# Folding crop-spraying drone, 10 L

**Who and why**
- Spraying contractors treat small, wet or steep fields that tractors damage or can't reach.
- They run their own fleets and pay for every repair.

**Product**
- A battery-powered, four-rotor drone that carries and sprays 10 L of liquid.
- 400 machines a year.

**Flight**
- Total thrust at least 1.6 times take-off weight.
- 8 minutes' hover with a full tank, on 80 % of the pack.
- Uses the fleet's existing pack: 44.4 V, 22 Ah, 188 x 100 x 210 mm, 5.6 kg, with a flying lead from a recess, 40 x 24 x 60 mm, in one lower corner.

**Spraying**
- 4 L/min in total; swath at least 3 m.
- Drop size adjustable in flight.
- Filling mouth at least 60 mm clear.
- Tank comes out for rinsing without tools.

**Transport and ground**
- Folds by hand, without tools, onto 1.0 x 1.0 m of pickup floor.
- At most 28 kg with pack and no liquid, for a two-person lift.
- Stubble: nothing but landing gear lower than 120 mm.
- A level landing with a full tank, at three times its weight, leaves nothing bent.

**Environment**
- Pesticide, fertiliser, dust and sun, 0 to 40 °C.
- Hosed down daily.

**Repair**
- Propeller, motor or nozzle changed at the field edge with hand tools, within 30 minutes.

**Cost and making**
- Build cost below US$5,500 without the pack.
- We are a sheet-metal and machining shop with a small plastics section.
- We have no composite lay-up, and any mould must pay for itself within two years.

## Design

## Loads from a full tank

I budget 22 kg with pack and 10 kg of liquid: 32 kg at take-off.

- Hover: 32 × 9.81 / 4 = 78 N a rotor.
- Thrust reserve: 1.6 × 78.5 = 126 N. I size for 160 N.
- Hard landing: 3 × 32 × 9.81 / 4 = 235 N a leg.

## The choices that set the layout

| Choice | Taken | Alternative | Why it loses |
|---|---|---|---|
| Propeller | 850 mm | 700 mm | Hover current rises from 110 to 134 A: 7.9 min, under the 8 asked |
| Motor diagonal | 1,810 mm | 1,250 mm | Nozzles stand 884 mm apart, not 1,280: 0.4 m less swath |
| Fold | Pins rolled about the arms | Arms fold flat | Both tubes of a side want the same place |
| Tank | Hangs through the frame | All above, or all below | Above, 10 L stands 153 mm deep over the deck; below, it must be drawn out downward |
| Spraying | Spinning disc under each rotor | Pressure nozzles on a boom | Drop size needs a nozzle change; a 3 m boom must fold too |
| Frame plates | 2 mm aluminium | Carbon plate | Lighter, but dearer, and our brake can't bend it |

The diagonal can't grow much: at about 1,930 mm the folded arms fill the 1.0 m floor.

## Lifting on the fleet's pack

Hover needs 78 N × 7.5 m/s = 590 W of ideal power a rotor. At 65 % rotor efficiency that is 910 W, or 2.8 N m at 3,100 rpm. The direct-drive motor gives 3.5 N m continuously. Full thrust needs 2.8 × 160 / 78 = 5.7 N m, against 7 N m peak. No reducer is needed. Two 6901 bearings carry the 12 mm shaft.

With motor and controller losses the pack gives 110 A: 22 Ah × 0.8 × 60 / 110 = 9.6 min.

At 4,400 rpm a 110 rpm/V motor already uses 40 V, so a low pack cuts top thrust first.

Each blade turns on a bush and swings back for transport. It pulls an estimated 2.6 kN at full speed, so its solid 30 mm eye is moulded round a brass sleeve. The eye then sees about 52 MPa; its fatigue life, wet and at 40 °C, must be proved before release.

## Arms that fold past each other

Front pins are rolled 21° and rear pins 15°. Front tubes fold back and up, rear tubes forward and down, through 137°. They rest in clips about 99 mm above and 70 mm below the arm plane. Folded, with blades laid back, the machine covers about 0.87 x 0.88 m.

Full thrust puts 160 N × 0.587 m = 94 N m on the hinge, before the arm's own weight is taken off. On a pin alone the front arms would fold up under thrust, so a threaded sleeve runs over the socket and a tongue on the fixed root. Nine turns free it, and a snap button stops it running back. The nylon sleeve's strength and creep under this load are still to be worked out.

The 40 x 37 mm carbon tube sees 160 × 525 / 1,683 mm³ = 50 MPa at the socket's end. The button's hole, just outboard on the tension side, may triple that locally, to be checked against the tube maker's strength.

## Liquid from tank to drop

The tank lifts out by its handle once two turn buttons, a self-closing coupling and a sensor plug are released. A pocket in its back acts as a baffle and keeps the volume near 10 L.

Two bought 5 L/min diaphragm pumps each feed one side. At 1 L/min and 9,000 rpm, a 60 mm disc throws liquid at 28 m/s: 0.0167 kg/s × 28² = 13 W, or 0.014 N m. The sealed motor gives 0.04 N m. Liquid flows round that motor and cools it, inside acetal.

## Standing in stubble

Legs are 20 x 1.5 mm tube. The ground force acts 150 mm from the leg's upper axis: 235 × 150 / 375 mm³ = 94 MPa. The tank's sump, at 140 mm, is the lowest thing between the skids.

## Pieces and how we make them

| Pieces | Material | Process and what it asks |
|---|---|---|
| Floor and top plate | 5052-H32 | Laser; one 14° bend in the floor |
| Rails | 6063-T6 | One extruded section, sawn |
| Hinge roots and sockets, motor mounts | 6061-T6 | Extruded lengths, machined; cutter radii inside |
| Corner blocks, hubs, motor bases and bells | 6061-T6 | Milled or turned |
| Shafts, hinge pins, blade bushes | Stainless 303 | Turned |
| Blades, lock sleeves, clips, end caps | PA6-GF30 | Injection moulded; sleeve thread turned |
| Nozzle cones and jackets; discs and guards | Acetal | Turned; moulded |
| Legs and elbows | 6061-T6 | Bent soft, then aged |
| Tank and necks | HDPE | Rotationally moulded; necks turned and spin-welded |
| Tank caps | PP | Moulded, thread turned |
| Covers, bay guides | ASA | Moulded with draft |
| Tank catches, camera housing | PA12 | Printed; no mould to pay for |
| Cover gaskets; pads and clip liners | Foam; EPDM | Laser; rule die |

Stators, magnet rings, nozzle motors, controllers, pumps, arm tubes, radars, radio, receiver and plugs are bought.

## Leads and hoses out of the spray

Power pair, signal lead and hose run inside each arm through the hinge's 34 mm way. A loose twist in the tube pays out as the arm folds. The battery plug carries 180 A, and 350 A peak, against 110 A in hover and an estimated 260 A at full thrust on a full pack. Foam gaskets, moulded bay guides and grommets close off the frame; rotor controllers are potted.

## Building and repairing

Rails and blocks go on the floor plate with the distribution board, then the top plate, guides, landing gear and pumps. Arms are built aside and pinned on. Avionics, covers, tank and battery follow, propellers last.

A motor comes off with four nuts and three bullet plugs. A nozzle comes off with one set screw, a hose joiner and a plug; the joiner's ear clip is cut and renewed. The arm tube is bonded to its socket, so a broken tube costs both, and changing it means opening both covers to unplug its leads.

## Check against the brief

| Target | Verdict |
|---|---|
| 10 L | To be tested: estimated 10 L at the top mark, 11.3 L to the brim |
| Thrust 1.6 × weight | To be tested: 640 / 314 N = 2.0, or 1.9 if it weighs 24.8 kg empty; less on a low pack |
| 8 min hover | To be tested: 9.6 min calculated, or 8.5 if it weighs 24.8 kg empty, and then 8.1 in 40 °C air; a pack at 0 °C is still to be measured |
| Existing pack | Size met: its bay has 1 mm play a side. Lead, plug and 260 A peak: to be confirmed by the buyer |
| 4 L/min | To be tested: pumps rated 10 L/min |
| 3 m swath, adjustable drops | To be tested |
| 60 mm filling mouth | Met: 72 mm |
| Tank out without tools | Met |
| Folds by hand on 1.0 x 1.0 m | Met: 0.87 x 0.88 m |
| 28 kg | To be weighed: budget 22 kg, but a piece-by-piece estimate gives 24.8 kg |
| 120 mm clearance | Met: 140 mm |
| Landing at 3 × weight | To be tested: 94 MPa in the legs |
| Chemicals, dust, sun, 0 to 40 °C, hosing down | To be tested |
| 30-minute repairs | To be tested |
| US$5,500 | Not costed; sheet plates, shared extrusions and the rotationally moulded tank serve it. Every piece needs a price |
| Mould payback | Not costed: 14 injection moulds and the tank's; printed and turned pieces need none. Set each mould's price against its saving on 800 machines |

Still open:
- The two arms of a side must swing in together, or a front nozzle meets the open rear tube. Does that suit the buyer's crews?
- Stowed blades need a separate tie, which isn't in the model yet.
- A 3 × landing on one corner would bend its leg. If the buyer wants that survived, the leg tube must be stronger.
- The hollow in the filler cap's grip, 83 mm long, runs partly over the gasket and leaves 0.4 mm pressed on the neck there. The hollow must be shortened to under 77 mm; then that seal needs a leak test.
- There is no stop button; the transmitter disarms the rotors and the battery plug isolates them. The buyer must say whether that is enough.

design.py (build123d, millimetres) builds the pieces and their assembly, and ends with product, the parts list, where each made piece names the folder of its shop programs. Its other words: bodies: what moves as one, the first standing still; joins: how the copies of a body hold; joints: a tree, each at 0 in the pose drawn; stops: copies that meet at the end of a range; cables: drawn only; order: each copy with the way it comes from, and how far; show: about six seconds of the product at work; carries: the load of its use; yearly: how many are made in a year; spec: the ratings, loads, sizes and flows of such a product; drives: what moves each axis; tools: tool points with their payload; balances: it walks, flies, swims or balances. Part 1 of 5:

FILE: design.py
"""Folding four-rotor crop sprayer: 10 L tank, 1810 mm between opposite rotors. Nose toward -Y."""

import functools
import math
from collections import namedtuple

from build123d import *


# ---------------------------------------------------------------- layout
REACH = 905  # centre to each rotor axis
ARM_Z = 400  # floor to the arm axes
TUBE_D, TUBE_BORE = 40, 37  # stock carbon tube 40 x 37
TUBE_SEAT = 40.1
HINGE_AT = 318  # centre to the hinge faces
PIN_OFFSET = 35  # arm axis to hinge pin
# The hinge pins are rolled about the arms: the front arms fold back and up, the rear arms forward and down.
UPWARD, DOWNWARD = 1, -1
HINGE_ROLL = {UPWARD: 21, DOWNWARD: 15}
FOLD = 137
# Each arm: heading, side of its hinge pin, up or down as it folds, sense of its rotor. Neighbours turn opposite ways, on blades of two hands.
ARMS = [(-45, 1, UPWARD, 1), (45, -1, DOWNWARD, -1), (135, 1, DOWNWARD, 1), (225, -1, UPWARD, -1)]
CLEAR = {2.5: 2.9, 3: 3.4, 4: 4.5, 5: 5.5, 6: 6.6}  # clearance holes, ISO 273
PITCH = {2.5: 0.45, 3: 0.5, 4: 0.7, 5: 0.8, 6: 1}  # ISO coarse threads
CLINCH_HOLE = {3: 4.2, 4: 5.4}
DRILL_POINT = 140
DRAFT = 1.5

# ---------------------------------------------------------------- centre frame
PLATE_T = 2
FRAME_H = 56  # between the plates
FLOOR_Z = ARM_Z - FRAME_H / 2 - PLATE_T  # underside of the floor plate
DECK_Z = ARM_Z + FRAME_H / 2 + PLATE_T  # top of the top plate
RAIL_X, RAIL_LENGTH, RAIL_W, RAIL_WEB, RAIL_FLANGE = 157, 228, 14, 2, 4
CROSS_RAIL_Y = (-196, 208)
RAIL_SCREWS, RAIL_SCREW_IN = (-98, 0, 98), 8
RAIL_LINE_Z, RAIL_LINE = -18, (2, 0.5)  # a groove along the web: wide, deep
BLOCK_IN, BLOCK_OUT, BLOCK_HALF, BLOCK_WING = 192, 268, 30, 60
BLOCK_WALL_IN, BLOCK_WALL_OUT, BLOCK_SIDE, BLOCK_POCKET_R = 16, 12, 3, 8.5
BLOCK_SCREWS = [(262, 23), (262, -44), (200, 23)]
BLOCK_TOP_SCREW, STUB_PIN = (200, -24), (262, 0)
BLOCK_RECESS = (-51, 10, 40, 1.5)  # place across, width, height, depth
LEG_AT = (200, -14)  # along and across the arm
POST_AT = (228, 0)  # antenna posts and whips
SMA_THREAD, SMA_PITCH, SMA_HOLE, SMA_LENGTH = 6.35, 0.706, 6.5, 9.5  # SMA bulkhead jack, 1/4-36 UNS
SMA_BODY, SMA_TAIL, SMA_NUT = 7, 11, (8, 2)
COAX_NOTCH = (6, 7)  # in the corner block's wall: wide, deep
DRIVER_WAY = 7  # in the top plate, over the board's front screws
DECK_END = 232
FLOOR_BEND_Y, FLOOR_BEND_R, FLOOR_RISE, FLOOR_K = -234, 6, 14, 0.43
# A moulded guide lines each bay. It is bonded in both plates with sealant, and shuts the wiring off from tank, battery and spills
GUIDE_WALL, GUIDE_DRAFT, GUIDE_BOND, GUIDE_LIP = 2, 0.6, 0.15, 1.5
TANK_PLAY, BATTERY_PLAY, GUIDE_FLARE = 1.2, 1, (4, 7)  # the battery's guide opens so much, over such a height
CATCH_AT, CATCH, CATCH_PIN, CATCH_SHOULDER, CATCH_WASHER = (138.5, -22), (34, 15, 6.1), 5, 6, (4.3, 9, 0.8)  # turn buttons that hold the tank down
DRIP_AT, DRIP_HOLE = [(-46, -127), (46, -127)], 6  # drains beside the hose joints
GROMMET_AT, GROMMET_HOLE = [(-28, -214), (28, -214), (0, -128), (92, 232)], 16
# The floor's grommets seal round each lead: x, y, diameter
PUMP_LEADS, SENSOR_LEADS, RADAR_LEADS = [(0, -2.5, 4), (0, 3, 3)], [(0, -3, 3), (2.5, 2, 3), (-2.5, 2, 2)], [(0, 0, 3)]
DECK_WAYS = [(-58, -214), (58, -214), (-102, -168), (102, -168)]
TEE_AT, TEE_THREAD = (70, -127), 10
INLET_AT, INLET_BODY, INLET_SCREW_AT = (-110, 250), (22, 40), 26  # the battery's socket
INLET_POLES, INLET_CONTACT_D, INLET_TOP, INLET_SHROUD, INLET_PLUG = 18, 10, 16, 14, 36

# ---------------------------------------------------------------- arm hinge
STUB_WALL, STUB_END = 2, 306
BARREL_D, BARREL_WAY, WAY_CHAMFER = 52, 34, 1.5
ROOT_LENGTH = HINGE_AT - BLOCK_OUT
ROOT_SCREWS = (-41, -25)
TONGUE_LENGTH, TONGUE_EDGE, TONGUE_SEAT_D, TONGUE_PLAY, TONGUE_ROOT_R = 33, -16.5, 44, 0.05, 3.2
LUG_R, FORK_HALF, FORK_GAP, FORK_BACK = 8.5, 23, 24.2, 18
LUG_HALF, LUG_BACK, LUG_RUN_OUT, LUG_BLEND, LUG_CHIN = 11, 15, 2.4, 3.2, 1.8
PIN_D, PIN_HEAD, PIN_HEAD_H, PIN_THREAD, PIN_THREAD_LENGTH, PIN_RUN_OUT = 8, 11, 2.5, 6, 9, 2
BUSH_D, BUSH_LENGTH, BUSH_FLANGE = 10, 9.5, 15  # steel-backed flanged bush 8 x 10 x 9.5, ISO 3547
SOCKET_LENGTH, SOCKET_FLOOR, SOCKET_SCREW_AT = 62, 3, 11
# One thread runs over socket and tongue. It is cut slack on the socket, which only guides the sleeve: the sleeve draws on the tongue and bears on the socket's end.
LOCK_THREAD, LOCK_PITCH, LOCK_CHAMFER = BARREL_D, 2, 1.5
NUT_ALLOWANCE, TONGUE_ALLOWANCE, SOCKET_ALLOWANCE = 0.2, 0.05, 0.4  # on the pitch diameter: the two helices may be 0.1 out of step, and would bind at 0.25
SLEEVE_THREAD_AT, SLEEVE_SHOULDER_D = 19.5, 45
LOCK_FREE, LOCK_OFF = 18, 44  # travel until the tongue is free, and until the sleeve leaves its thread
SLEEVE_FROM, SLEEVE_CONE, SLEEVE_TO, SLEEVE_D, SLEEVE_NECK_D = 18, 71, 83, 60, 48
SLEEVE_RIB, SLEEVE_RIB_H, SLEEVE_RIB_GAP = 2.4, 2.5, 7
TUBE_FROM, TUBE_TO = HINGE_AT + SOCKET_FLOOR, 953
# Safety catch under the tube: the button springs out behind the sleeve once that is home, and is pressed in to run it back
BUTTON_D, BUTTON_H, BUTTON_HOLE, BUTTON_GAP, BUTTON_PRESS = 7, 3, 8, 0.5, 4.5
BUTTON_AT = SLEEVE_TO + BUTTON_GAP + BUTTON_D / 2
LEAF_LENGTH, LEAF_W, LEAF_T, LEAF_RING_W, BUTTON_RIVET = 45, 9, 0.5, 12, 3

# ---------------------------------------------------------------- arm clips
CLIP_Y, CLIP_T, CLIP_WALL, CLIP_FOOT = 104, 16, 2.5, 27
CLIP_BORE, CLIP_D, CLIP_TIP, CLIP_MOUTH, CLIP_ENTRY, CLIP_THROAT = 52, 68, 18, 46.6, 14, -100
CLIP_SCREWS, CLIP_BOSS, CLIP_RIB, CLIP_RIBS = (-15, 15), 8, 2, (17, 42, 65)
CLIP_FILLET, CLIP_POCKET_R = 1.2, 1.4  # round the pockets' floors and the bosses, and in the pockets' corners
CLIP_PILOT = [(0, 0), (3.5, 0), (3.2, 15.5), (0, 15.5)]  # cored for a 4.2 tapping screw
LINER_T, LINER_W, LINER_LIP = 4.5, 8, 12  # the lips stand 35.7 apart, with nylon behind them

# ---------------------------------------------------------------- motor pod (z from the arm axis)
MOUNT_LENGTH, MOUNT_D, MOUNT_TOP, MOUNT_TOP_W = 80, 47, 27, 44
MOUNT_LUG_W, MOUNT_BOTTOM, MOUNT_SLIT = 28, -34, 2
MOUNT_WINDOW, MOUNT_WINDOW_Z, MOUNT_WAY = (32, 30), 2, 18
MOUNT_CLAMPS, MOUNT_CLAMP_Z, MOUNT_PIN_AT = (-31, 31), -28, -29
# The motor stands on four ears of the mount; its studs take nuts from below, so that it comes off whole
BASE_STUDS, STUD_LENGTH = [(x, y) for x in (-22, 22) for y in (-31.5, 31.5)], 16
MOUNT_EAR, MOUNT_EAR_T, MOUNT_EAR_R = (13, 37.5), 5, 4.2  # wide, and out to
BASE_D, BASE_T, PEDESTAL_D, TOWER_D, TOWER_TOP, TOWER_LIP = 92, 4, 40, 32, 53, 2
BASE_VENT_D, BASE_VENT_AT, BASE_VENTS = 14, 34, (0, 76, 104, 256, 284)
# The phase leads lie in a groove of the mount, and pass under the base's rim, 3.7 clear of the magnet ring
PHASE_WAY_W, PHASE_WINDOW, PHASE_GROOVE, PHASE_GUARD_T = 23, (-39, -23), 4, 2
BEARING_BORE, BEARING_D, BEARING_W, BEARING_LAND = 12, 24, 6, 21  # bearing 6901
STATOR_D, STATOR_H, STATOR_Z, STATOR_TEETH, WINDING = 88, 16, 35, 24, 2.5
MOTOR_D, RING_BORE, RING_Z, RING_H, MAGNETS, MAGNET_T, AIR_GAP = 99, 95, 32, 23, 28, 3, 0.5
BELL_TOP, BELL_WEB, BELL_RIM_BORE, BELL_SPIGOT, BELL_PAD_D, BELL_PAD_T, BELL_BOSS_D, BELL_EDGE = 64, 2.5, 90, 3, 42, 8, 15.5, 3
BELL_VENTS, BELL_VENT_W, BELL_VENT_H = 20, 10, 4
SHAFT_HEAD, SHAFT_HEAD_H, SHAFT_SCREW = 16, 3, 5
PRESS, RING_PRESS = 0.03, 0.1
KNURL = (STATOR_Z + 2, STATOR_Z + 9)  # on the tower, between the bearings: it carries the stator's torque
RING_LUGS = 4  # they key the magnet ring in the bell's vents
CAP_FROM, CAP_LENGTH, CAP_D, CAP_WALL, CAP_RIBS, LAMP_D = REACH + MOUNT_LENGTH / 2, 17, 46, 2.5, 8, 22
CAP_NUB = (14, 14)
CAP_SCREWS, CAP_EAR_D, CAP_EAR_T = [(y, 22) for y in (-17, 17)], 8, 3

# ---------------------------------------------------------------- propeller (z from the arm axis)
TIP_R, PIVOT_AT = 425, 36
HUB_W, HUB_FOOT_H, HUB_FLOOR, HUB_PLATE_T = 26, 1, 10.5, 4
HUB_BLOCK, HUB_BLOCK_R, HUB_BLEND = (40, 34), 8, 5.2
HUB_SCREWS = [(x, y) for x in (-13, 13) for y in (-9, 9)]
HUB_SEAT_Z = BELL_TOP + HUB_FOOT_H + HUB_FLOOR
BLADE_BUSH_D, WASHER_T, EYE_D, EYE_T = 10, 2, 30, 9
# A blade pulls 2.6 kN at 4400 rpm. Its solid eye is moulded round a knurled sleeve, and sees 52 MPa at the most then, and 26 in hover
EYE_SLEEVE_D, EYE_SLEEVE_BORE, EYE_RAMP_AT, EYE_RAMP, EYE_GATE_AT = 18, 10.1, 2, 11, 14.7
BUSH_FOOT = 2  # the bushes stand so deep in the hub and reach through its plate: they take the blades' pull and the bolts' preload
BOLT_WASHER = (6.4, 12, 1.6)  # ISO 7089 M6
# Two disc springs, rim to rim between two shims, press each blade on its washer with 210 N
DISC_SPRING, DISC_FITTED = (10.2, 20, 0.5), 0.85  # DIN 2093 C 20: bore, outside, thickness; 1.15 high when free
BLADE_SHIM, SHIM_T = (10.1, 16), 0.5  # DIN 988
HUB_GAP = WASHER_T + EYE_T + 2 * SHIM_T + 2 * DISC_FITTED
BLADE_Z = HUB_SEAT_Z + WASHER_T + EYE_T / 2
BLADE_SWING = 106
BLADE_EDGE = 1  # land left at the leading and trailing edges
# Stations: radius, leading edge, trailing edge, pitch angle, thickness.
BLADE_ROWS = [(44, 12.5, -12.5, 0, 6.2), (52, 12.5, -12.5, 0, 6.2), (62, 13, -14, 4, 6.1), (76, 16, -20, 10, 6), (95, 22, -30, 15, 5.5),
              (120, 26, -35, 16, 5), (155, 26, -33, 15, 4.6), (200, 23, -26, 13, 4.2), (255, 20, -20, 11, 3.6),
              (315, 16, -16, 10, 3), (375, 13, -13, 8, 2.4), (TIP_R, 8, -9, 7, 1.8)]

# ---------------------------------------------------------------- rotor controller (x from its own middle, z from the arm axis)
ESC_AT, ESC_LENGTH, ESC_W, ESC_TOP, ESC_WALL, ESC_ROOM = 794, 100, 42, 51, 2.5, 20
ESC_NOSE, ESC_NOSE_W, ESC_NOSE_TOP = 10, 30, 46
ESC_LID_T = 1.5
ESC_Z = TUBE_D / 2 + ESC_LID_T
ESC_LUGS, ESC_LUG_W, ESC_LUG_H = [(x, y) for x in (-25, 17) for y in (-25.5, 25.5)], 11, 5
FIN_PITCH, FIN_SLOT, FIN_DEPTH, FIN_FROM, FIN_COUNT, FIN_ROWS = 5.5, 3, 6, -44, 9, (-12, -4, 4, 12)
ESC_GROOVE_AT = 37
ESC_WAY_AT, ESC_WAY_D, LID_BUSH_D = -4, 18, 18.1
PHASE_Y, PHASE_Z, PHASE_D, BULLET_D, BULLET_HOLE = (-7.5, 0, 7.5), 26, 4.5, 4, 6.5
POWER_D, SIGNAL_D, LEAD_D, THIN_D = 5, 3, 3.5, 2
# Where the leads leave the potting, from the middle of the way: power pair, signal, nozzle, lamp
ESC_LEADS, POTTING_H = [(-1, 4, POWER_D), (-1, -4, POWER_D), (-5.5, 0, SIGNAL_D), (5, 3, LEAD_D), (5, -3, THIN_D)], 19
STRAP_AT, STRAP_LENGTH, STRAP_WALL, STRAP_EAR, STRAP_EAR_T, STRAP_GAP = -4, 56, 2, 30, 5, 0.5
STRAP_WINDOW, STRAP_WINDOW_TOP = 28, 6

# ---------------------------------------------------------------- nozzle (z from the arm axis)
HOLDER = (47, 32, 25)
HOLDER_WAIST, HOLDER_FLANGE = 32, 5
HOLDER_SCREWS = [(x, y) for x in (-19.5, 19.5) for y in (-8, 8)]
HOLDER_Z = MOUNT_BOTTOM - HOLDER[2]
# Holder and stalk are dry: hose and lead run down inside them, and part in the holder. All that is wetted is acetal or stainless
BARB_AT, BARB_THREAD, BARB_DEPTH, LEAD_AT = -2.8, 6, 9, 4.3
HOLDER_WAY, HOLDER_SOCKET = 16, 16
HOLDER_SET_SCREW, SET_SCREW_LENGTH, SET_SCREW_DOG = 5, 8, (3.5, 2.5)  # ISO 4028: its dog enters a hole in the stalk
STALK_D, STALK_WALL, STALK_THREAD, STALK_PITCH, STALK_GRIP, STALK_LENGTH, STALK_NECK = 19, 2, 16, 1, 10, 63, 6
STALK_NECK_D, STALK_RELIEF = 17, (14.6, 2)
CONE_TOP, CONE_TOP_D, CONE_BASE_D, CONE_H = HOLDER_Z - STALK_LENGTH - STALK_NECK, 21, 32, 13
JACKET_D, JACKET_BORE, JACKET_H, JACKET_FLOOR, JACKET_FLANGE_D, JACKET_FLANGE = 33, 28, 29, 3, 42, 3.5
JACKET_RIM, JACKET_SEAM = 5, (11, 0.8, 0.4)  # the seam: below the top, wide, deep
JACKET_TOP = CONE_TOP - CONE_H - JACKET_FLANGE
JACKET_Z = JACKET_TOP - JACKET_H
JACKET_SCREW_AT, JACKET_SPIGOT, SEAL_CORD = 18.5, 3.9, 1.5  # O-ring 28 x 1.5
MOTOR_SEAL, MOTOR_GLAND = 14, (17.2, 1.1)  # O-ring 14 x 1.5 round the motor's lead
SPIN_MOTOR_D, SPIN_MOTOR_H, SPIN_SHAFT, SPIN_FLAT, SPIN_SCREW_AT = 22, 22, 4, 3.4, 8
OUTLET_AT, OUTLET_D = 12.4, 2.5
GUARD_D, GUARD_T, GUARD_DROP, GUARD_TEETH, GUARD_TOOTH_H = 73, 2, 6, 40, 6
DISC_D, DISC_T, DISC_Z, DISC_HUB_D, DISC_HUB_H, DISC_VANES, DISC_SKIRT = 60, 2, JACKET_Z - 14.5, 9, 9, 12, 5
DISC_FILLET, VANE_FILLET = 1, 0.5  # at the roots of hub and skirt, and of the vanes

# ---------------------------------------------------------------- landing gear
LEG_D, LEG_WALL, LEG_BEND_R = 20, 1.5, 60  # legs and elbows are bent freshly quenched, and then aged to T6
LEG_TOP, KNEE_Z = 359, 291
SKID_X, SKID_Y, SKID_Z = 238, 352, 18  # where the axes of leg and skid meet
LEG_SOCKET_D, LEG_SOCKET_H, LEG_SOCKET_FLOOR, LEG_BOLT_Z = 28, 38, 4, 345
ELBOW_R, BOOT_D, BOOT_LEG, BOOT_SKID, BOOT_STRETCH = 50, 36, 24, 52, 1.2  # a foam boot over each bend, its lap on leg and skid, and how much it is under their size
ELBOW_D, ELBOW_WALL, ELBOW_GRIP, ELBOW_SEAT = 17, 2, 40, 17.2  # a bent tube, bonded into leg and skid
BAR_D, BAR_WALL, BAR_Z = 14, 1, 204
BAR_PLUG = 16  # solid ends for the clamp bolts
CLAMP_W, CLAMP_WALL, CLAMP_BOLT_AT, CLAMP_EAR = 16, 2.5, 23, 29
PINCH_AT, PINCH_W, SLIT = 16, 10, 1.5
CROSS_HOLE = 4.2

# ---------------------------------------------------------------- tank
TANK_Y, TANK_WALL, TANK_BLEND = -22, 3, 4
PAD_T, PAD, PAD_AT = 3, (16, 40), [(x, y) for x in (-146, 146) for y in (-49, 30)]
# Each body of the tank: half width, half depth, bottom, top, plan radius, bottom and top edge radius.
TANK_HEAD = (176, 93, DECK_Z + PAD_T, 528, 45, 8, 22)
TANK_BELLY = (128, 86, 200, 470, 45, 27, 10)
TANK_SUMP = (36, 54, 140, 240, 12, 10, 10)
TANK_CHANNEL = (45, 18, 22, 30, 12)  # down the belly's front: half width at the face and at the floor, depth, radii at both
TANK_KEY_R = 62  # one rear corner of belly and guide: the tank goes in one way only
TANK_POCKET = (160, 236, 421, 114, 20, 2)  # in the belly's back, a baffle: wide, bottom, top, deep, radius, draft
TANK_GROOVE = (363, 372, 379, 7)  # along both sides, for the catches: lower flank, floor to, mouth to, deep
HANDLE, HANDLE_D, HANDLE_BEND = [(-134, 510), (-94, 562), (14, 562), (80, 510)], 22, 30
TANK_NOTCH = (162, 66, 44, 16)  # finger grips under the ends, formed by loose pieces in the mould: from x, wide at the foot, wide at the top, high
NECK_AT, NECK_TILT, NECK_D, NECK_H, NECK_THREAD, NECK_PITCH = (134, 508), 30, 88, 58, 14, 3
NECK_FOOT_D, NECK_SPIGOT, DRAIN_SPIGOT, SPIGOT_WALL = 87, 76, 34, 2  # both threaded necks are spin-welded in
TICKS, TICK_Y, TICK = [504 - 8.2 * k for k in range(7)], -58, (14, 1.6, 0.5)  # 10 L, the rated fill, and down to 7 L by halves
LOW_TICKS = (256, 306, 357)  # 2, 3 and 4 L, on the belly's far side
FILLER_D, FILLER_H, FILLER_WALL, FILLER_RIBS, GRIP = 102, 19, 3, 12, (88, 13, 10)
VENT_AT, VENT_D, FILLER_RING = -24, 6, (78, 82, 0.6)  # a raised ring near the cap's rim: inside, outside, height
GASKET_T, GASKET_FITTED = 3, 2.5
DRAIN_Z, DRAIN_D, DRAIN_H, DRAIN_PITCH, DRAIN_CAP_D, DRAIN_CAP_H, DRAIN_LID, DRAIN_PORT = 171, 42, 11, 2, 48, 14, 3.2, 12
PROBE_Z, PROBE_D, PROBE_STEM = 185, 10, 6  # empty-tank sensor in the side of the sump

# ---------------------------------------------------------------- covers
COVER_X, COVER_WALL = 146, 2.5
COVER_FILLET, TAB_FILLET, WELL_FILLET = 1.25, 1, 1  # inside corners
COVER_STEP, STEP_LEAN = DECK_END + 0.5, 3.1  # the rim steps down past the top plate's end; it leans so that the mould's halves shut cleanly
COVER_STEP_FOOT = COVER_STEP + (FRAME_H + PLATE_T) * math.tan(math.radians(STEP_LEAN))
NOSE_PLAN = [(COVER_X, -121), (COVER_X, -240), (114, -315), (42, -332)]
NOSE_PLAN_R = 22
# Side views of the nose's roof, as (y, z) at the rear, at the knee and at the front.
NOSE_EAVES = [(-105, 467), (-238, 454), (-345, 408)]
NOSE_CROWN = [(-105, 494), (-238, 491), (-345, 424)]
NOSE_HUMP = [(-105, 512), (-249, 511), (-345, 451)]
NOSE_KNEE, NOSE_STATIONS, NOSE_EDGE = 18, 21, 3
NOSE_BACK_Z, NOSE_BACK_LEAN = 462, 26
HUMP_HALF, HUMP_LEAN, HUMP_R, HUMP_FOOT_R = 33, 24, 9, 7
HUMP_PANEL = (38, -222, -160, 510.7)  # a shallow panel: wide, from, to, height of its floor
NOSE_TABS, TAIL_TABS, TAB, TAB_FOOT = [(x, -117) for x in (-52, 52)], [(x, 297) for x in (-80, 80)], (11, 2), 7
TAIL_LUG = (TAB[0] + 5, TAB[0] + 2)  # of the floor plate, under the tail cover's tabs
# The covers' rims press foam gaskets by 30 %; tabs, posts and wells stand on the plates
RIM_GAP, RIM_GASKET_T, RIM_GASKET_W = 1.4, 2, 4.5
CORNER_SEAL, CORNER_SEAL_FLARE = (8, 5), 1.5  # on the corner blocks; it widens downward, behind the covers' leaning edges
NOSE_POSTS, NOSE_POST, NOSE_PILOT = [(x, -316) for x in (-62, 62)], (8, 5.4), 2.3
WELL_D = 8
WINDOW_W, WINDOW_H, WINDOW_R, WINDOW_T, WINDOW_LAP = 72, 58, 12, 2, 5
TAIL_FROM, TAIL_TO, TAIL_TOP, TAIL_R, TAIL_EDGE = 190, 292, 471, 22, 4
TAIL_WELLS = [(x, 212) for x in (-126, 126)]

# ---------------------------------------------------------------- battery, pumps, sensors, boards
BATTERY, BATTERY_R, BATTERY_Y, BATTERY_Z = (188, 100, 210), 6, 131, 287
TRAY_T, TRAY_W, TRAY_R, TRAY_EAR, TRAY_Z, BATTERY_PAD = PLATE_T, 56, 2, 113, BATTERY_Z - PAD_T, (170, 48)
TRAY_SCREWS = [(x, BATTERY_Y + y) for x in (-106, 106) for y in (-18, 10)]
BATTERY_NICHE = (40, 24, 60)  # at a lower rear corner: the lead hangs in it, and passes the bay with the pack
BELT_W, BELT_T, BELT_Y, BELT_X = 20, 1.2, 165, 111
LOOP_W, LOOP_T, LOOP_LIFT, LOOP_SCREW_AT = 7, 2, 3, 17  # footman loops for the strap
PUMP_X, PUMP_Y, PUMP_Z, PUMP_W, PUMP_H = 82, -255, 322, 44, 52
PUMP_HEAD, PUMP_CASE, PUMP_BELL_D, PUMP_BELL = 38, 60, 44, 24
PUMP_PLATE, PUMP_PLATE_Y, PUMP_PLATE_Z = (76, 108), -222, 348
PUMP_POSTS = [(x, y) for x in (-31, 31) for y in (-6, 48)]
PUMP_SCREWS = [(x, y) for x in (-16, 16) for y in (-25, 19)]
METER, METER_Y, METER_OUTLET_X, METER_EARS, METER_EAR_T = (64, 36, 26), -163, 22, [(-37, -12), (37, 12)], 3
CAMERA, CAMERA_Y, CAMERA_Z, CAMERA_LAMP_X, CAMERA_LAMP_D, LENS_D = (90, 30, 30), -302, 332, 28, 16, 14
CAMERA_STEM, CAMERA_FOOT, CAMERA_SCREW_X = (18, 16), (46, 20, 6), 17
RADAR, RADAR_RISE, RADAR_SCREWS = (54, 14, 58), 9, [(x, z) for x in (-19, 19) for z in (-12, 12)]
TERRAIN, TERRAIN_FRONT, TERRAIN_SCREWS = (62, 62, 12), -30, [(x, y) for x in (-9, 9) for y in (4, 25)]
BRACKET_W, BRACKET_R, BRACKET_UP, BRACKET_DOWN, BRACKET_BACK = 58, 2, 24, 21, 33
SADDLE = (16, 19, 32)
DECK_TRAY, DECK_TRAY_Y, DECK_TRAY_LIFT = (184, 96), -180, 8
DECK_POSTS = [(x, y) for x in (-84, 84) for y in (-41, 41)]
CONTROLLER, CONTROLLER_Y, FOAM_T = (72, 46, 20), -203, 2
MAST_AT, MAST_H = 12, 35
BOARD, BOARD_T, BOARD_Y, BOARD_LIFT = (160, 72), 3, 246, 8
BOARD_POSTS, BOARD_HOLE, BOARD_R = [(x, y) for x in (-74, 74) for y in (-30, 30)], 3.2, 3
# Plugs on the distribution board
BOARD_INLET, INLET_STUD_H = [(0, 16), (0, -8)], 12  # plus, minus: press-fit power elements M8
STUD_PINS, STUD_PIN_PITCH, STUD_PIN_HOLE = 6, 2.54, 1.5  # each way
BOARD_DRIVES, DRIVE_PINS, DRIVE_PLUG_H = [(27, 24), (54, 24), (-54, 24), (-27, 24)], 11, 17  # XT90, behind the top plate's end
BOARD_SMALL, SMALL_PINS, SMALL_PLUG_H = [(68, -10), (68, 1), (68, 12)], 5, 11  # XT30: two pumps, power module

MIN, MID, MAX = Align.MIN, Align.CENTER, Align.MAX
UP, DOWN = (MID, MID, MIN), (MID, MID, MAX)


# ================================================================ helpers
def sin(a):
    return math.sin(math.radians(a))


def cos(a):
    return math.cos(math.radians(a))


def tan(a):
    return math.tan(math.radians(a))


def aim(at, z_dir, x_dir=None):
    return Plane(at, x_dir=x_dir, z_dir=z_dir).location


def point(place, *p):
    return (place * Pos(*p)).position


def way(place, *v):
    return point(place, *v) - place.position


def outline(points, plane=Plane.XY, radius=0):
    """A polygon on a plane; a third number rounds that corner, radius rounds the others."""
    with BuildSketch(plane) as shape:
        Polygon(*[p[:2] for p in points], align=None)
        for p in points:
            if r := p[2] if len(p) > 2 else radius:
                fillet(shape.vertices().sort_by_distance((p[0], p[1], 0))[0], r)
    return shape.sketch


def both_sides(half):
    return [*half, *[(-p[0], *p[1:]) for p in reversed(half)]]


def turned(profile):
    """Half section about Z from (diameter, z) corners."""
    return outline([(d / 2, z) for d, z in profile], Plane.XZ)


def turned_x(profile):
    """Half section about X from (diameter, x) corners."""
    return outline([(x, d / 2) for d, x in profile])


def round_part(profile):
    with BuildPart() as part:
        revolve(turned(profile), Axis.Z)
    return part.part


def ring(bore, d, z0, z1):
    return round_part([(bore, z0), (d, z0), (d, z1), (bore, z1)])


Drilling = namedtuple("Drilling", "at along d depth thread thread_depth pitch reamed", defaults=(0, 0, 0, False))


def plain(at, along, d, depth, reamed=False):
    return Drilling(at, along, d, depth, reamed=reamed)


def tapped(at, along, size, depth, pitch=None):
    pitch = pitch or PITCH[size]
    return Drilling(at, along, size - pitch, depth + 3 * pitch, size, depth, pitch)


def drill(holes):
    """Cuts drilled and tapped holes from the part that is being built."""
    for h in holes:
        tip = h.d / 2 / tan(DRILL_POINT / 2)
        mouth = [(h.thread, -1), (h.thread, h.thread_depth), (h.d, h.thread_depth)] if h.thread else [(h.d, -1)]
        section = aim(h.at, h.along) * turned([(0, -1), *mouth, (h.d, h.depth), (0, h.depth + tip)])
        revolve(section, Axis(h.at, h.along), mode=Mode.SUBTRACT)


def head_on(hole, lift=0):
    """The place of a screw whose head bears at the mouth of this hole."""
    return aim(Vector(hole.at) - Vector(hole.along) * lift, -Vector(hole.along))


def corner(sx, sy, along, across):
    """A point of the frame from its distances along and across the arm of that corner."""
    return sx * (along + across) * cos(45), sy * (along - across) * cos(45)


CORNERS = [(1, -1), (1, 1), (-1, 1), (-1, -1)]
ARM_FRAMES = [Pos(0, 0, ARM_Z) * Rot(0, 0, heading) for heading, *_ in ARMS]
HINGE_ROLLS = [math.degrees(math.atan2(up * sin(HINGE_ROLL[up]), side * cos(HINGE_ROLL[up]))) for _, side, up, _ in ARMS]
HINGE_FRAMES = [arm * Pos(HINGE_AT, 0, 0) * Rot(roll, 0, 0) for arm, roll in zip(ARM_FRAMES, HINGE_ROLLS)]
POD_FRAMES = [arm * Pos(REACH, 0, 0) for arm in ARM_FRAMES]
ESC_FRAMES = [arm * Pos(ESC_AT, 0, 0) for arm in ARM_FRAMES]
RAIL_FRAMES = [Pos(x, y, ARM_Z) * Rot(0, 0, a) for x, y, a in ((RAIL_X, 0, 0), (-RAIL_X, 0, 180), (0, CROSS_RAIL_Y[0], -90), (0, CROSS_RAIL_Y[1], 90))]
HUB_FRAMES = [pod * Rot(0, 0, 90) for pod in POD_FRAMES]


def clip_centre(k):
    """Where the folded tube of arm k crosses the plane of its clip: out from the rail, and away from the arms' plane."""
    folded = HINGE_FRAMES[k] * Pos(0, PIN_OFFSET, 0) * Rot(0, 0, FOLD) * Pos(0, -PIN_OFFSET, 0)
    at = point(folded, (ARMS[k][2] * CLIP_Y - folded.position.Y) / way(folded, 1, 0, 0).Y, 0, 0)
    return at.X - RAIL_X, abs(at.Z - ARM_Z)


CLIP_AT = {UPWARD: clip_centre(0), DOWNWARD: clip_centre(1)}

# Landing gear at the corner +X, +Y; the others mirror it.
KNEE = Vector(*corner(1, 1, *LEG_AT), KNEE_Z)
HEEL = Vector(SKID_X, SKID_Y, SKID_Z)
LEG_WAY = (HEEL - KNEE).normalized()
LEG_BEND = LEG_WAY.get_angle(Vector(0, 0, -1))
ELBOW_TURN = LEG_WAY.get_angle(Vector(0, -1, 0))
ELBOW_TANGENT = ELBOW_R * tan(ELBOW_TURN / 2)
LEG_REACH = math.floor((HEEL - KNEE).length - ELBOW_TANGENT - 2)  # knee to the leg's end
SKID_LENGTH = 2 * math.floor(SKID_Y - ELBOW_TANGENT - 2)
BAR_AT = KNEE + LEG_WAY * ((BAR_Z - KNEE_Z) / LEG_WAY.Z)  # the crossbar's axis meets the leg's
CLAMP_WAY = (Vector(-1, 0, 0) + LEG_WAY * LEG_WAY.X).normalized()
BAR_BOLT = BAR_AT + CLAMP_WAY * CLAMP_BOLT_AT
BAR_BOLT_WAY = LEG_WAY.cross(CLAMP_WAY)
BAR_LENGTH = 2 * round(BAR_BOLT.X + 7)


def mirrored(v, sx, sy):
    return Vector(sx * v.X, sy * v.Y, v.Z)


def floor_top(y):
    """Height of the floor plate's upper face; it rises under the nose."""
    return FLOOR_Z + PLATE_T + max(0, FLOOR_BEND_Y - FLOOR_BEND_R * tan(FLOOR_RISE / 2) - y) * tan(FLOOR_RISE)


# ================================================================ centre frame
def frame_side(y_end):
    """Outline of the plates along one side, round both corner blocks."""
    front = [(COVER_X, -y_end), corner(1, -1, BLOCK_OUT, -BLOCK_WING + 1), corner(1, -1, BLOCK_OUT, BLOCK_HALF), (RAIL_X, -RAIL_LENGTH / 2)]
    return [*front, *[(x, -y) for x, y in reversed(front)]]


def rail_screws():
    return [tuple(point(rail, -RAIL_SCREW_IN, y, 0))[:2] for rail in RAIL_FRAMES for y in RAIL_SCREWS]


def block_screws(top):
    return [corner(sx, sy, *p) for sx, sy in CORNERS for p in BLOCK_SCREWS + [STUB_PIN] + [BLOCK_TOP_SCREW] * top]


POSTS = [corner(sx, -1, *POST_AT) for sx in (1, -1)]
LEG_TOPS = [corner(sx, sy, *LEG_AT) for sx, sy in CORNERS]
PUMP_POSTS_AT = [(sx * PUMP_X + x, PUMP_PLATE_Y + y) for sx in (1, -1) for x, y in PUMP_POSTS]
BOARD_POSTS_AT = [(x, BOARD_Y + y) for x, y in BOARD_POSTS]
DECK_POSTS_AT = [(x, DECK_TRAY_Y + y) for x, y in DECK_POSTS]
METER_SCREWS = [(x, METER_Y + y) for x, y in METER_EARS]
LOOP_SCREWS = [(sx * BELT_X, BELT_Y + y) for sx in (1, -1) for y in (-LOOP_SCREW_AT, LOOP_SCREW_AT)]
INLET_SCREWS = [(INLET_AT[0], INLET_AT[1] + y) for y in (-INLET_SCREW_AT, INLET_SCREW_AT)]
CATCHES = [(sx * CATCH_AT[0], CATCH_AT[1]) for sx in (1, -1)]
FLOOR_NUTS, DECK_NUTS = BOARD_POSTS_AT + TAIL_TABS + PUMP_POSTS_AT + METER_SCREWS, NOSE_TABS + TAIL_WELLS + DECK_POSTS_AT + LOOP_SCREWS
TEES = [(sx * TEE_AT[0], TEE_AT[1]) for sx in (1, -1)]
CAMERA_FOOT_Y = CAMERA_Y + CAMERA[1] / 2
FLOOR_ALLOWANCE = math.radians(FLOOR_RISE) * (FLOOR_BEND_R + FLOOR_K * PLATE_T)
# The nose flange of the floor plate: origin at the end of the bend, on the underside.
FLANGE = Pos(0, FLOOR_BEND_Y, FLOOR_Z + PLATE_T + FLOOR_BEND_R) * Rot(-FLOOR_RISE, 0, 0) * Pos(0, 0, -FLOOR_BEND_R - PLATE_T)
CAMERA_FOOT_ON = (CAMERA_FOOT_Y - FLANGE.position.Y) / cos(FLOOR_RISE)


def belly_plan(grow, channel=False):
    """The belly's outline about its own middle, grown all round."""
    half_w, half_d, r = TANK_BELLY[0] + grow, TANK_BELLY[1] + grow, TANK_BELLY[4] + grow
    face, floor, deep, face_r, floor_r = TANK_CHANNEL
    shift = grow * tan(math.degrees(math.atan2(deep, face - floor)) / 2)
    flank = [(floor - shift, deep - half_d, floor_r - grow), (face - shift, -half_d, face_r + grow)]
    front = both_sides(flank[::-1])[::-1] if channel else []
    return outline([(half_w, -half_d, r), (half_w, half_d, r), (-half_w, half_d, TANK_KEY_R + grow), (-half_w, -half_d, r), *front])


def battery_plan(grow):
    with BuildSketch() as shape:
        RectangleRounded(BATTERY[0] + 2 * grow, BATTERY[1] + 2 * grow, BATTERY_R + grow)
    return shape.sketch


GUIDE_H = DECK_Z - FLOOR_Z
GUIDE_TAPER = GUIDE_H * tan(GUIDE_DRAFT)


def bays(top):
    grow = GUIDE_WALL + GUIDE_BOND + GUIDE_TAPER * top
    return [Pos(0, TANK_Y) * belly_plan(TANK_PLAY + grow), Pos(0, BATTERY_Y) * battery_plan(BATTERY_PLAY + grow)]


def funnel(plan, *levels):
    """A solid through a plan that is grown so much at each height."""
    with BuildPart() as solid:
        loft([Pos(0, 0, z) * plan(grow) for grow, z in levels], ruled=True)
    return solid.part


def tank_guide_bore(wall=0):
    return funnel(belly_plan, (TANK_PLAY + wall, 0), (TANK_PLAY + wall + GUIDE_TAPER, GUIDE_H), (TANK_PLAY + wall + GUIDE_TAPER + 0.5, GUIDE_H + GUIDE_LIP))


def make_tank_guide():
    outer = TANK_PLAY + GUIDE_WALL
    with BuildPart() as guide:
        extrude(Pos(0, 0, GUIDE_H) * belly_plan(outer + GUIDE_TAPER + GUIDE_LIP), GUIDE_LIP, dir=(0, 0, 1))
        with Locations([(x, -TANK_BELLY[1] - outer - GUIDE_TAPER, GUIDE_H) for x, _ in NOSE_TABS]):  # room for the canopy's tabs
            Box(TAB[0] + 2, 2 * GUIDE_LIP, GUIDE_LIP, align=(MID, MAX, MIN), mode=Mode.SUBTRACT)
        add(funnel(belly_plan, (outer, 0), (outer + GUIDE_TAPER, GUIDE_H)))
        add(tank_guide_bore(), mode=Mode.SUBTRACT)
    return guide.part


def battery_guide_bore(wall=0):
    mouth = BATTERY_PLAY + wall + GUIDE_TAPER
    return funnel(battery_plan, (BATTERY_PLAY + wall, 0), (mouth, GUIDE_H), (mouth + GUIDE_FLARE[0], GUIDE_H + GUIDE_FLARE[1]))


def make_battery_guide():
    outer = BATTERY_PLAY + GUIDE_WALL + GUIDE_TAPER
    with BuildPart() as guide:
        add(funnel(battery_plan, (BATTERY_PLAY + GUIDE_WALL, 0), (outer, GUIDE_H)))
        add(funnel(battery_plan, (outer + GUIDE_LIP, GUIDE_H), (outer + GUIDE_FLARE[0], GUIDE_H + GUIDE_FLARE[1])))
        add(battery_guide_bore(), mode=Mode.SUBTRACT)
    return guide.part


def make_tank_catch():
    length, width, thick = CATCH
    with BuildPart() as catch:
        with BuildSketch():
            RectangleRounded(length, width, 6)
            Circle(CATCH_PIN / 2 + 0.15, mode=Mode.SUBTRACT)
        extrude(amount=-thick)
        chamfer(catch.faces().sort_by(Axis.Z)[0].outer_wire().edges(), 1)
        Cylinder(CATCH_WASHER[1] / 2 + 0.4, CATCH_WASHER[2] + 0.3, align=DOWN, mode=Mode.SUBTRACT)
    return catch.part


def inlet_plan(grow=0):
    """The battery connector's outline: one end is round and one square, so that it plugs in one way only."""
    x, y = INLET_BODY[0] / 2 + grow, INLET_BODY[1] / 2 + grow
    return outline([(x, -y, 4 + grow), (x, y, x - 1), (-x, y, x - 1), (-x, -y, 4 + grow)])


def top_plate_blank():
    with BuildSketch() as shape:
        add(outline(both_sides(frame_side(DECK_END))))
        add(bays(True), mode=Mode.SUBTRACT)
        for places, d in ((rail_screws() + block_screws(True), CLEAR[4]), (DECK_NUTS, CLINCH_HOLE[3]), (POSTS, SMA_HOLE), (DECK_WAYS, GROMMET_HOLE),
                          ([p for p in BOARD_POSTS_AT if p[1] < DECK_END], DRIVER_WAY)):
            with Locations(places):
                Circle(d / 2, mode=Mode.SUBTRACT)
    return shape.sketch


def make_top_plate():
    with BuildPart() as plate:
        extrude(top_plate_blank(), PLATE_T)
    return plate.part


def floor_base_blank():
    with BuildSketch() as shape:
        add(outline(both_sides([*frame_side(-FLOOR_BEND_Y), (COVER_X, TAIL_TO, TAIL_R)])))
        with Locations(TAIL_TABS):
            add(outline(both_sides([(TAIL_LUG[0] / 2, -TAIL_LUG[1] / 2), (TAIL_LUG[0] / 2, TAIL_LUG[1] / 2, 2)])))
        add([*bays(False), Pos(*INLET_AT) * inlet_plan(0.2)], mode=Mode.SUBTRACT)
        for places, d in ((rail_screws() + block_screws(False), CLEAR[4]), (LEG_TOPS, CLEAR[6]), (TRAY_SCREWS + CATCHES, CLINCH_HOLE[4]), (GROMMET_AT, GROMMET_HOLE),
                          (INLET_SCREWS, CLEAR[3]), (DRIP_AT, DRIP_HOLE), (TEES, TEE_THREAD + 0.2), (FLOOR_NUTS, CLINCH_HOLE[3]), (POSTS, SMA_HOLE)):
            with Locations(places):
                Circle(d / 2, mode=Mode.SUBTRACT)
    return shape.sketch


def floor_flange_blank():
    along = lambda y: (y - FLANGE.position.Y) / cos(FLOOR_RISE)
    with BuildSketch() as shape:
        add(outline(both_sides([(COVER_X, 0), *[(x, along(y), r) for (x, y), r in zip(NOSE_PLAN[1:], (0, NOSE_PLAN_R, NOSE_PLAN_R))]])))
        with Locations([(x, CAMERA_FOOT_ON) for x in (-CAMERA_SCREW_X, CAMERA_SCREW_X)]):
            Circle(CLEAR[3] / 2, mode=Mode.SUBTRACT)
        with Locations([(x, (FLANGE.inverse() * Pos(x, y, floor_top(y))).position.Y) for x, y in NOSE_POSTS]):
            Circle(CLEAR[3] / 2, mode=Mode.SUBTRACT)
        with Locations((0, CAMERA_FOOT_ON)):
            Circle(4, mode=Mode.SUBTRACT)  # camera lead
    return shape.sketch


def make_floor_plate():
    with BuildPart() as plate:
        extrude(Pos(0, 0, FLOOR_Z) * floor_base_blank(), PLATE_T, dir=(0, 0, 1))
        with BuildSketch(Plane.XZ.offset(-FLOOR_BEND_Y)):
            with Locations((0, FLOOR_Z + PLATE_T / 2)):
                Rectangle(2 * COVER_X, PLATE_T)
        revolve(axis=Axis((0, FLOOR_BEND_Y, FLOOR_Z + PLATE_T + FLOOR_BEND_R), (-1, 0, 0)), revolution_arc=FLOOR_RISE)
        extrude(FLANGE * floor_flange_blank(), PLATE_T, dir=way(FLANGE, 0, 0, 1))
    return plate.part


def rail_section():
    h, inner = FRAME_H / 2, FRAME_H / 2 - RAIL_FLANGE
    line = [(0, RAIL_LINE_Z - RAIL_LINE[0] / 2), (-RAIL_LINE[1], RAIL_LINE_Z), (0, RAIL_LINE_Z + RAIL_LINE[0] / 2)]
    return outline([(0, -h), *line, (0, h), (-RAIL_W, h), (-RAIL_W, inner), (-RAIL_WEB, inner, 1), (-RAIL_WEB, -inner, 1), (-RAIL_W, -inner), (-RAIL_W, -h)], Plane.XZ)


RAIL_HOLES = ([tapped((-RAIL_SCREW_IN, y, s * FRAME_H / 2), (0, 0, -s), 4, RAIL_FLANGE + 2) for y in RAIL_SCREWS for s in (1, -1)]
              + [plain((0, y, z), (-1, 0, 0), CLEAR[4], 4) for y in (-CLIP_Y, CLIP_Y) for z in CLIP_SCREWS])


def make_frame_rail():
    with BuildPart() as rail:
        extrude(rail_section(), RAIL_LENGTH / 2, both=True)
        drill(RAIL_HOLES)
    return rail.part


def block_holes(s):
    """The holes in the upper (1) or lower (-1) face: the block is the same both ways up."""
    at = lambda p: (*p, s * FRAME_H / 2)
    return [tapped(at(p), (0, 0, -s), 4, 10) for p in BLOCK_SCREWS + [STUB_PIN] + [BLOCK_TOP_SCREW]] + [tapped(at(LEG_AT), (0, 0, -s), 6, 10)]


def make_corner_block():
    wing = BLOCK_OUT - BLOCK_WALL_OUT
    with BuildPart() as block:
        extrude(outline([(BLOCK_IN, BLOCK_HALF), (BLOCK_IN, -BLOCK_HALF), (wing, -BLOCK_HALF, BLOCK_POCKET_R), (wing, -BLOCK_WING), (BLOCK_OUT, -BLOCK_WING), (BLOCK_OUT, BLOCK_HALF)]), FRAME_H / 2, both=True)
        with BuildSketch():
            with Locations(((BLOCK_IN + BLOCK_WALL_IN + wing) / 2, 0)):
                RectangleRounded(wing - BLOCK_IN - BLOCK_WALL_IN, 2 * (BLOCK_HALF - BLOCK_SIDE), BLOCK_POCKET_R)
        extrude(amount=FRAME_H, both=True, mode=Mode.SUBTRACT)
        with BuildSketch(Plane.YZ.offset(BLOCK_OUT)):
            Circle(TUBE_SEAT / 2)
        extrude(amount=BLOCK_IN - BLOCK_OUT, mode=Mode.SUBTRACT)
        with BuildSketch(Plane.YZ.offset(BLOCK_OUT)):
            with Locations((BLOCK_RECESS[0], 0)):
                RectangleRounded(BLOCK_RECESS[1], BLOCK_RECESS[2], 3.5)
        extrude(amount=-BLOCK_RECESS[3], mode=Mode.SUBTRACT)
        with Locations([(POST_AT[0], -BLOCK_HALF, s * FRAME_H / 2) for s in (1, -1)]):
            Box(COAX_NOTCH[0], 3 * BLOCK_SIDE, 2 * COAX_NOTCH[1], mode=Mode.SUBTRACT)
        drill(block_holes(1) + block_holes(-1))
    return block.part


# ================================================================ arm hinge
def radial(x, angle, d):
    """A point on a barrel about X, and the way in from it; 0 degrees is the top."""
    return (x, -d / 2 * sin(angle), d / 2 * cos(angle)), (0, sin(angle), -cos(angle))


def rolled(up):
    """Where the hinge's screws meet a tube, on a left and on a right arm."""
    return [pole + roll for pole in (0, 180) for roll in (-HINGE_ROLL[up], HINGE_ROLL[up])]


def stub_holes(up):
    return ([plain(*radial(STUB_PIN[0], a, TUBE_D), 4.1, 4) for a in (0, 180)]
            + [plain(*radial(HINGE_AT + x, a, TUBE_D), 4.1, 4) for x in ROOT_SCREWS for a in rolled(up)])


def stub(up):
    with BuildPart() as tube:
        with BuildSketch(Plane.YZ.offset(BLOCK_IN)):
            Circle(TUBE_D / 2)
            Circle(TUBE_D / 2 - STUB_WALL, mode=Mode.SUBTRACT)
        extrude(amount=STUB_END - BLOCK_IN)
        drill(stub_holes(up))
    return tube.part


def make_front_stub():
    return stub(UPWARD)


def make_rear_stub():
    return stub(DOWNWARD)

def lug_outline(back):
    """The lug round the hinge pin, with a web that runs back along the barrel and a flat chin in front."""
    under, side = PIN_OFFSET - LUG_R, math.copysign(1, back)
    foot, chin = back - side * LUG_RUN_OUT, -side * LUG_CHIN

    def touch(x):
        turn = 2 * math.degrees(math.atan2(x, LUG_R))
        return LUG_R * sin(turn), PIN_OFFSET - LUG_R * cos(turn)

    corners = [(0, 0), (back, 0), (back, under), (foot, under, LUG_BLEND), touch(foot), touch(chin), (chin, under), (0, under)]
    with BuildSketch() as shape:
        with Locations((0, PIN_OFFSET)):
            Circle(LUG_R)
        add(outline(corners[::int(side)]))
    return shape.sketch


TONGUE_BORE = TONGUE_SEAT_D + 2 * TONGUE_PLAY
TONGUE_TIP = [(LOCK_THREAD, TONGUE_LENGTH - LOCK_CHAMFER), (LOCK_THREAD - 2 * LOCK_CHAMFER, TONGUE_LENGTH)]
TONGUE_INSIDE = [(TONGUE_BORE, TONGUE_LENGTH), (TONGUE_BORE, 0), (BARREL_WAY + 2 * WAY_CHAMFER, 0), (BARREL_WAY, -WAY_CHAMFER)]
ROOT_SEAT_END = STUB_END - HINGE_AT
ROOT_HOLES = [tapped(*radial(x, a, BARREL_D), 4, 8) for x in ROOT_SCREWS for a in (0, 180)]
ROOT_BORE = [(TUBE_SEAT + 1, -ROOT_LENGTH), (TUBE_SEAT, -ROOT_LENGTH + 0.5), (TUBE_SEAT, ROOT_SEAT_END + 0.5), (BARREL_WAY, ROOT_SEAT_END + 0.5), (BARREL_WAY, 0)]


def keyhole(lug_half):
    """The extruded section that root and socket are cut from."""
    with BuildSketch(Plane.YZ) as shape:
        Circle(BARREL_D / 2)
        Rectangle(PIN_OFFSET + LUG_R + 0.5, 2 * lug_half, align=(MIN, MID))
        Circle(BARREL_WAY / 2 - 1, mode=Mode.SUBTRACT)
    return shape.sketch


def make_hinge_root():
    with BuildPart() as root:
        revolve(turned_x([(0, -ROOT_LENGTH), (BARREL_D, -ROOT_LENGTH), *TONGUE_TIP, *TONGUE_INSIDE[:2], (0, 0)]), Axis.X)
        beside_tongue = outline([(0, TONGUE_EDGE, TONGUE_ROOT_R), (2 * TONGUE_LENGTH, TONGUE_EDGE), (2 * TONGUE_LENGTH, BARREL_D), (0, BARREL_D)])
        extrude(beside_tongue, BARREL_D, both=True, mode=Mode.SUBTRACT)  # leaves the tongue that the lock sleeve catches
        extrude(lug_outline(-FORK_BACK), FORK_HALF, both=True)
        with Locations((0, BARREL_D / 2 + 0.3, 0)):
            Box(4 * FORK_BACK, PIN_OFFSET, FORK_GAP, align=(MID, MIN, MID), mode=Mode.SUBTRACT)
        revolve(turned_x([(0, -ROOT_LENGTH), *ROOT_BORE[:-1], *TONGUE_INSIDE[:1:-1], (0, 0)]), Axis.X, mode=Mode.SUBTRACT)
        with Locations((0, PIN_OFFSET, 0)):
            Cylinder(PIN_D / 2, 2 * FORK_HALF, mode=Mode.SUBTRACT)
        drill(ROOT_HOLES)
    return root.part


SOCKET_HOLES = [tapped(*radial(SOCKET_SCREW_AT, a, BARREL_D), 4, 8) for a in (0, 180)]
SOCKET_BORE = [(TUBE_SEAT + 1, SOCKET_LENGTH), (TUBE_SEAT, SOCKET_LENGTH - 0.5), (TUBE_SEAT, SOCKET_FLOOR), (BARREL_WAY, SOCKET_FLOOR), (BARREL_WAY, WAY_CHAMFER), (BARREL_WAY + 2 * WAY_CHAMFER, 0)]
SOCKET_OUTSIDE = [(LOCK_THREAD - 2 * LOCK_CHAMFER, SOCKET_LENGTH), (LOCK_THREAD, SOCKET_LENGTH - LOCK_CHAMFER), (BARREL_D, LUG_BACK), (BARREL_D, 0)]


def tongue_relief():
    """What is cut from the socket's barrel where the root's tongue lies."""
    start = -11  # degrees past the barrel's poles
    touch = start - math.degrees(math.acos(TONGUE_SEAT_D / BARREL_D))
    with BuildSketch(Plane.YZ) as shape:
        add(outline(both_sides([(BARREL_D, BARREL_D / 2 * sin(start)), (BARREL_D, -BARREL_D)])), rotation=-90)
        Circle(TONGUE_SEAT_D / 2, mode=Mode.SUBTRACT)
        add(outline(both_sides([(BARREL_D / 2 * cos(start), BARREL_D / 2 * sin(start)), (TONGUE_SEAT_D / 2 * cos(touch), TONGUE_SEAT_D / 2 * sin(touch))])), rotation=-90, mode=Mode.SUBTRACT)
    return shape.sketch


def make_hinge_socket():
    with BuildPart() as socket:
        revolve(turned_x([(0, SOCKET_LENGTH), *SOCKET_OUTSIDE, (0, 0)]), Axis.X)
        extrude(tongue_relief(), TONGUE_LENGTH + 1, dir=(1, 0, 0), mode=Mode.SUBTRACT)
        extrude(lug_outline(LUG_BACK), LUG_HALF, both=True)
        revolve(turned_x([(0, SOCKET_LENGTH), *SOCKET_BORE, (0, 0)]), Axis.X, mode=Mode.SUBTRACT)
        with Locations((0, PIN_OFFSET, 0)):
            Cylinder(BUSH_D / 2, 2 * LUG_HALF, mode=Mode.SUBTRACT)
        drill(SOCKET_HOLES)
    return socket.part


PIN_END = -2 * FORK_HALF - PIN_THREAD_LENGTH
PIN_PROFILE = [(PIN_THREAD - 1.2, PIN_END), (PIN_THREAD, PIN_END + 0.6), (PIN_THREAD, PIN_RUN_OUT - 2 * FORK_HALF), (PIN_D - 0.04, PIN_RUN_OUT + 1 - 2 * FORK_HALF), (PIN_D - 0.04, 0),
               (PIN_HEAD, 0), (PIN_HEAD, PIN_HEAD_H - 0.5), (PIN_HEAD - 1, PIN_HEAD_H)]


def make_hinge_pin():
    with BuildPart() as pin:
        revolve(turned([(0, PIN_END), *PIN_PROFILE, (0, PIN_HEAD_H)]), Axis.Z)
    return pin.part


SLEEVE_BORE = [(LOCK_THREAD + 1, SLEEVE_FROM), (LOCK_THREAD, SLEEVE_THREAD_AT), (LOCK_THREAD, SOCKET_LENGTH), (SLEEVE_SHOULDER_D, SOCKET_LENGTH),
               (TUBE_D + 1.2, SLEEVE_CONE - 2), (TUBE_D + 0.7, SLEEVE_TO)]


def make_lock_sleeve():
    outside = [(SLEEVE_NECK_D - 0.6, SLEEVE_TO), (SLEEVE_NECK_D, SLEEVE_CONE), (SLEEVE_D - 1.2, SOCKET_LENGTH), (SLEEVE_D, SLEEVE_FROM)]
    with BuildPart() as sleeve:
        with BuildSketch(Plane.YZ.offset(SLEEVE_FROM)):  # two pairs of grip ribs
            with GridLocations(0, SLEEVE_RIB_GAP, 1, 2):
                Rectangle(SLEEVE_D + 2 * SLEEVE_RIB_H, SLEEVE_RIB + 0.8)
        extrude(amount=SOCKET_LENGTH - SLEEVE_FROM - 2, taper=0.7)
        revolve(turned_x([(0, SLEEVE_FROM), (0, SLEEVE_TO), *outside]), Axis.X)
        revolve(turned_x([(0, SLEEVE_FROM), *SLEEVE_BORE, (0, SLEEVE_TO)]), Axis.X, mode=Mode.SUBTRACT)
    return sleeve.part


# ================================================================ arm clips
def clip_outline(up):
    x, y = centre = CLIP_AT[up]
    heel, toe = (0, CLIP_FOOT - 4), (10, -CLIP_FOOT)
    back = math.degrees(math.atan2(heel[1] - y, -x) - math.acos(CLIP_D / 2 / math.dist(heel, centre)))  # where the upper flank meets the ring
    rim = lambda a: (x + CLIP_D / 2 * cos(a), y + CLIP_D / 2 * sin(a))
    with BuildSketch() as shape:
        Polygon((0, -CLIP_FOOT), toe, rim(CLIP_THROAT), centre, rim(back), heel, align=None)
        with Locations(centre):
            Circle(CLIP_D / 2)
            Circle(CLIP_BORE / 2, mode=Mode.SUBTRACT)
            Rectangle(CLIP_D, CLIP_MOUTH, rotation=CLIP_ENTRY, align=(MIN, MID), mode=Mode.SUBTRACT)
        with Locations((x + CLIP_TIP, y)):
            Rectangle(CLIP_D, 2 * CLIP_D, align=(MIN, MID), mode=Mode.SUBTRACT)
        fillet(shape.vertices().sort_by_distance((*rim(CLIP_THROAT), 0))[0], 6)
    return shape.sketch


def clip_pockets(up):
    x, y = centre = CLIP_AT[up]
    with BuildSketch() as shape:
        add(clip_outline(up))
        offset(amount=-CLIP_WALL, kind=Kind.INTERSECTION)
        with Locations(centre):
            Circle(CLIP_BORE / 2 + CLIP_WALL, mode=Mode.SUBTRACT)
        with Locations((CLIP_RIBS[0], CLIP_RIBS[0] * y / x - 2)):
            Rectangle(x, CLIP_RIB, rotation=math.degrees(math.atan2(y - 4, x)), align=(MIN, MID), mode=Mode.SUBTRACT)
        with Locations([(rib, 0) for rib in (*CLIP_RIBS, x - 10)]):
            Rectangle(CLIP_RIB, 4 * y, mode=Mode.SUBTRACT)
    return [face for face in shape.faces() if face.area > 25]


def clip_pocket(plan):
    """One pocket of the upper face, with every inside corner rounded. The screws' bosses cross the one at the foot."""
    with BuildPart() as pocket:
        with BuildSketch(Plane.XY.offset(CLIP_T / 2)):
            add(plan)
            offset(amount=-CLIP_POCKET_R, kind=Kind.INTERSECTION)
            offset(amount=CLIP_POCKET_R)
        extrude(amount=(CLIP_WALL - CLIP_T) / 2, taper=0.8)
        with Locations([(0, z) for z in CLIP_SCREWS]):
            Cylinder(CLIP_BOSS / 2, 2 * CLIP_RIBS[0], rotation=(0, 90, 0), mode=Mode.SUBTRACT)
        fillet([edge for edge in pocket.edges() if edge.bounding_box().max.Z < CLIP_T / 2 - 0.1], CLIP_FILLET)
    return pocket.part


def arm_clip(up):
    pockets = [clip_pocket(plan) for plan in clip_pockets(up)]
    with BuildPart() as clip:
        extrude(clip_outline(up), CLIP_T / 2, both=True, taper=0.6)
        add(pockets, mode=Mode.SUBTRACT)
        mirror(pockets, Plane.XY, mode=Mode.SUBTRACT)
        for z in CLIP_SCREWS:
            revolve(Pos(0, z) * turned_x(CLIP_PILOT), Axis((0, z, 0), (1, 0, 0)), mode=Mode.SUBTRACT)
    return clip.part


def make_upper_clip():
    return arm_clip(UPWARD)


def make_lower_clip():
    return arm_clip(DOWNWARD)


def liner_blank():
    with BuildSketch() as shape:
        Circle(CLIP_BORE / 2)
        Circle(CLIP_BORE / 2 - LINER_T, mode=Mode.SUBTRACT)
        with Locations((LINER_LIP, 0)):
            Rectangle(CLIP_D, CLIP_D, align=(MIN, MID), mode=Mode.SUBTRACT)
    return shape.sketch


def make_clip_liner():
    with BuildPart() as liner:
        extrude(liner_blank(), LINER_W)
    return liner.part


# ================================================================ motor pod
def mount_section(slit=True):
    with BuildSketch(Plane.YZ) as shape:
        Circle(MOUNT_D / 2)
        add(outline(both_sides([(MOUNT_TOP_W / 2, 0), (MOUNT_TOP_W / 2, MOUNT_TOP)])))
        add(outline(both_sides([(MOUNT_LUG_W / 2, MOUNT_BOTTOM, 1), (MOUNT_LUG_W / 2, 0)])))
        add(outline(both_sides([(MOUNT_EAR[1], MOUNT_TOP - MOUNT_EAR_T), (MOUNT_EAR[1], MOUNT_TOP)])))
        Circle(TUBE_SEAT / 2, mode=Mode.SUBTRACT)
        if slit:
            Rectangle(MOUNT_SLIT, MOUNT_D, align=(MID, MAX), mode=Mode.SUBTRACT)
    return shape.sketch


def mount_top():
    """What is left of the extrusion's flange: four ears."""
    x, side, wide = abs(BASE_STUDS[0][0]), MOUNT_TOP_W / 2, MOUNT_EAR[0] / 2
    half = [(x - wide, side, MOUNT_EAR_R), (x - wide, MOUNT_EAR[1], 5), (x + wide, MOUNT_EAR[1], 5), (x + wide, side, MOUNT_EAR_R), (MOUNT_LENGTH / 2, side)]
    quarter = both_sides(half[::-1])
    return outline(quarter + [(-p[0], -p[1], *p[2:]) for p in quarter])


MOUNT_TOP_HOLES = [plain((*p, MOUNT_TOP), (0, 0, -1), CLEAR[4], MOUNT_EAR_T + 1) for p in BASE_STUDS]
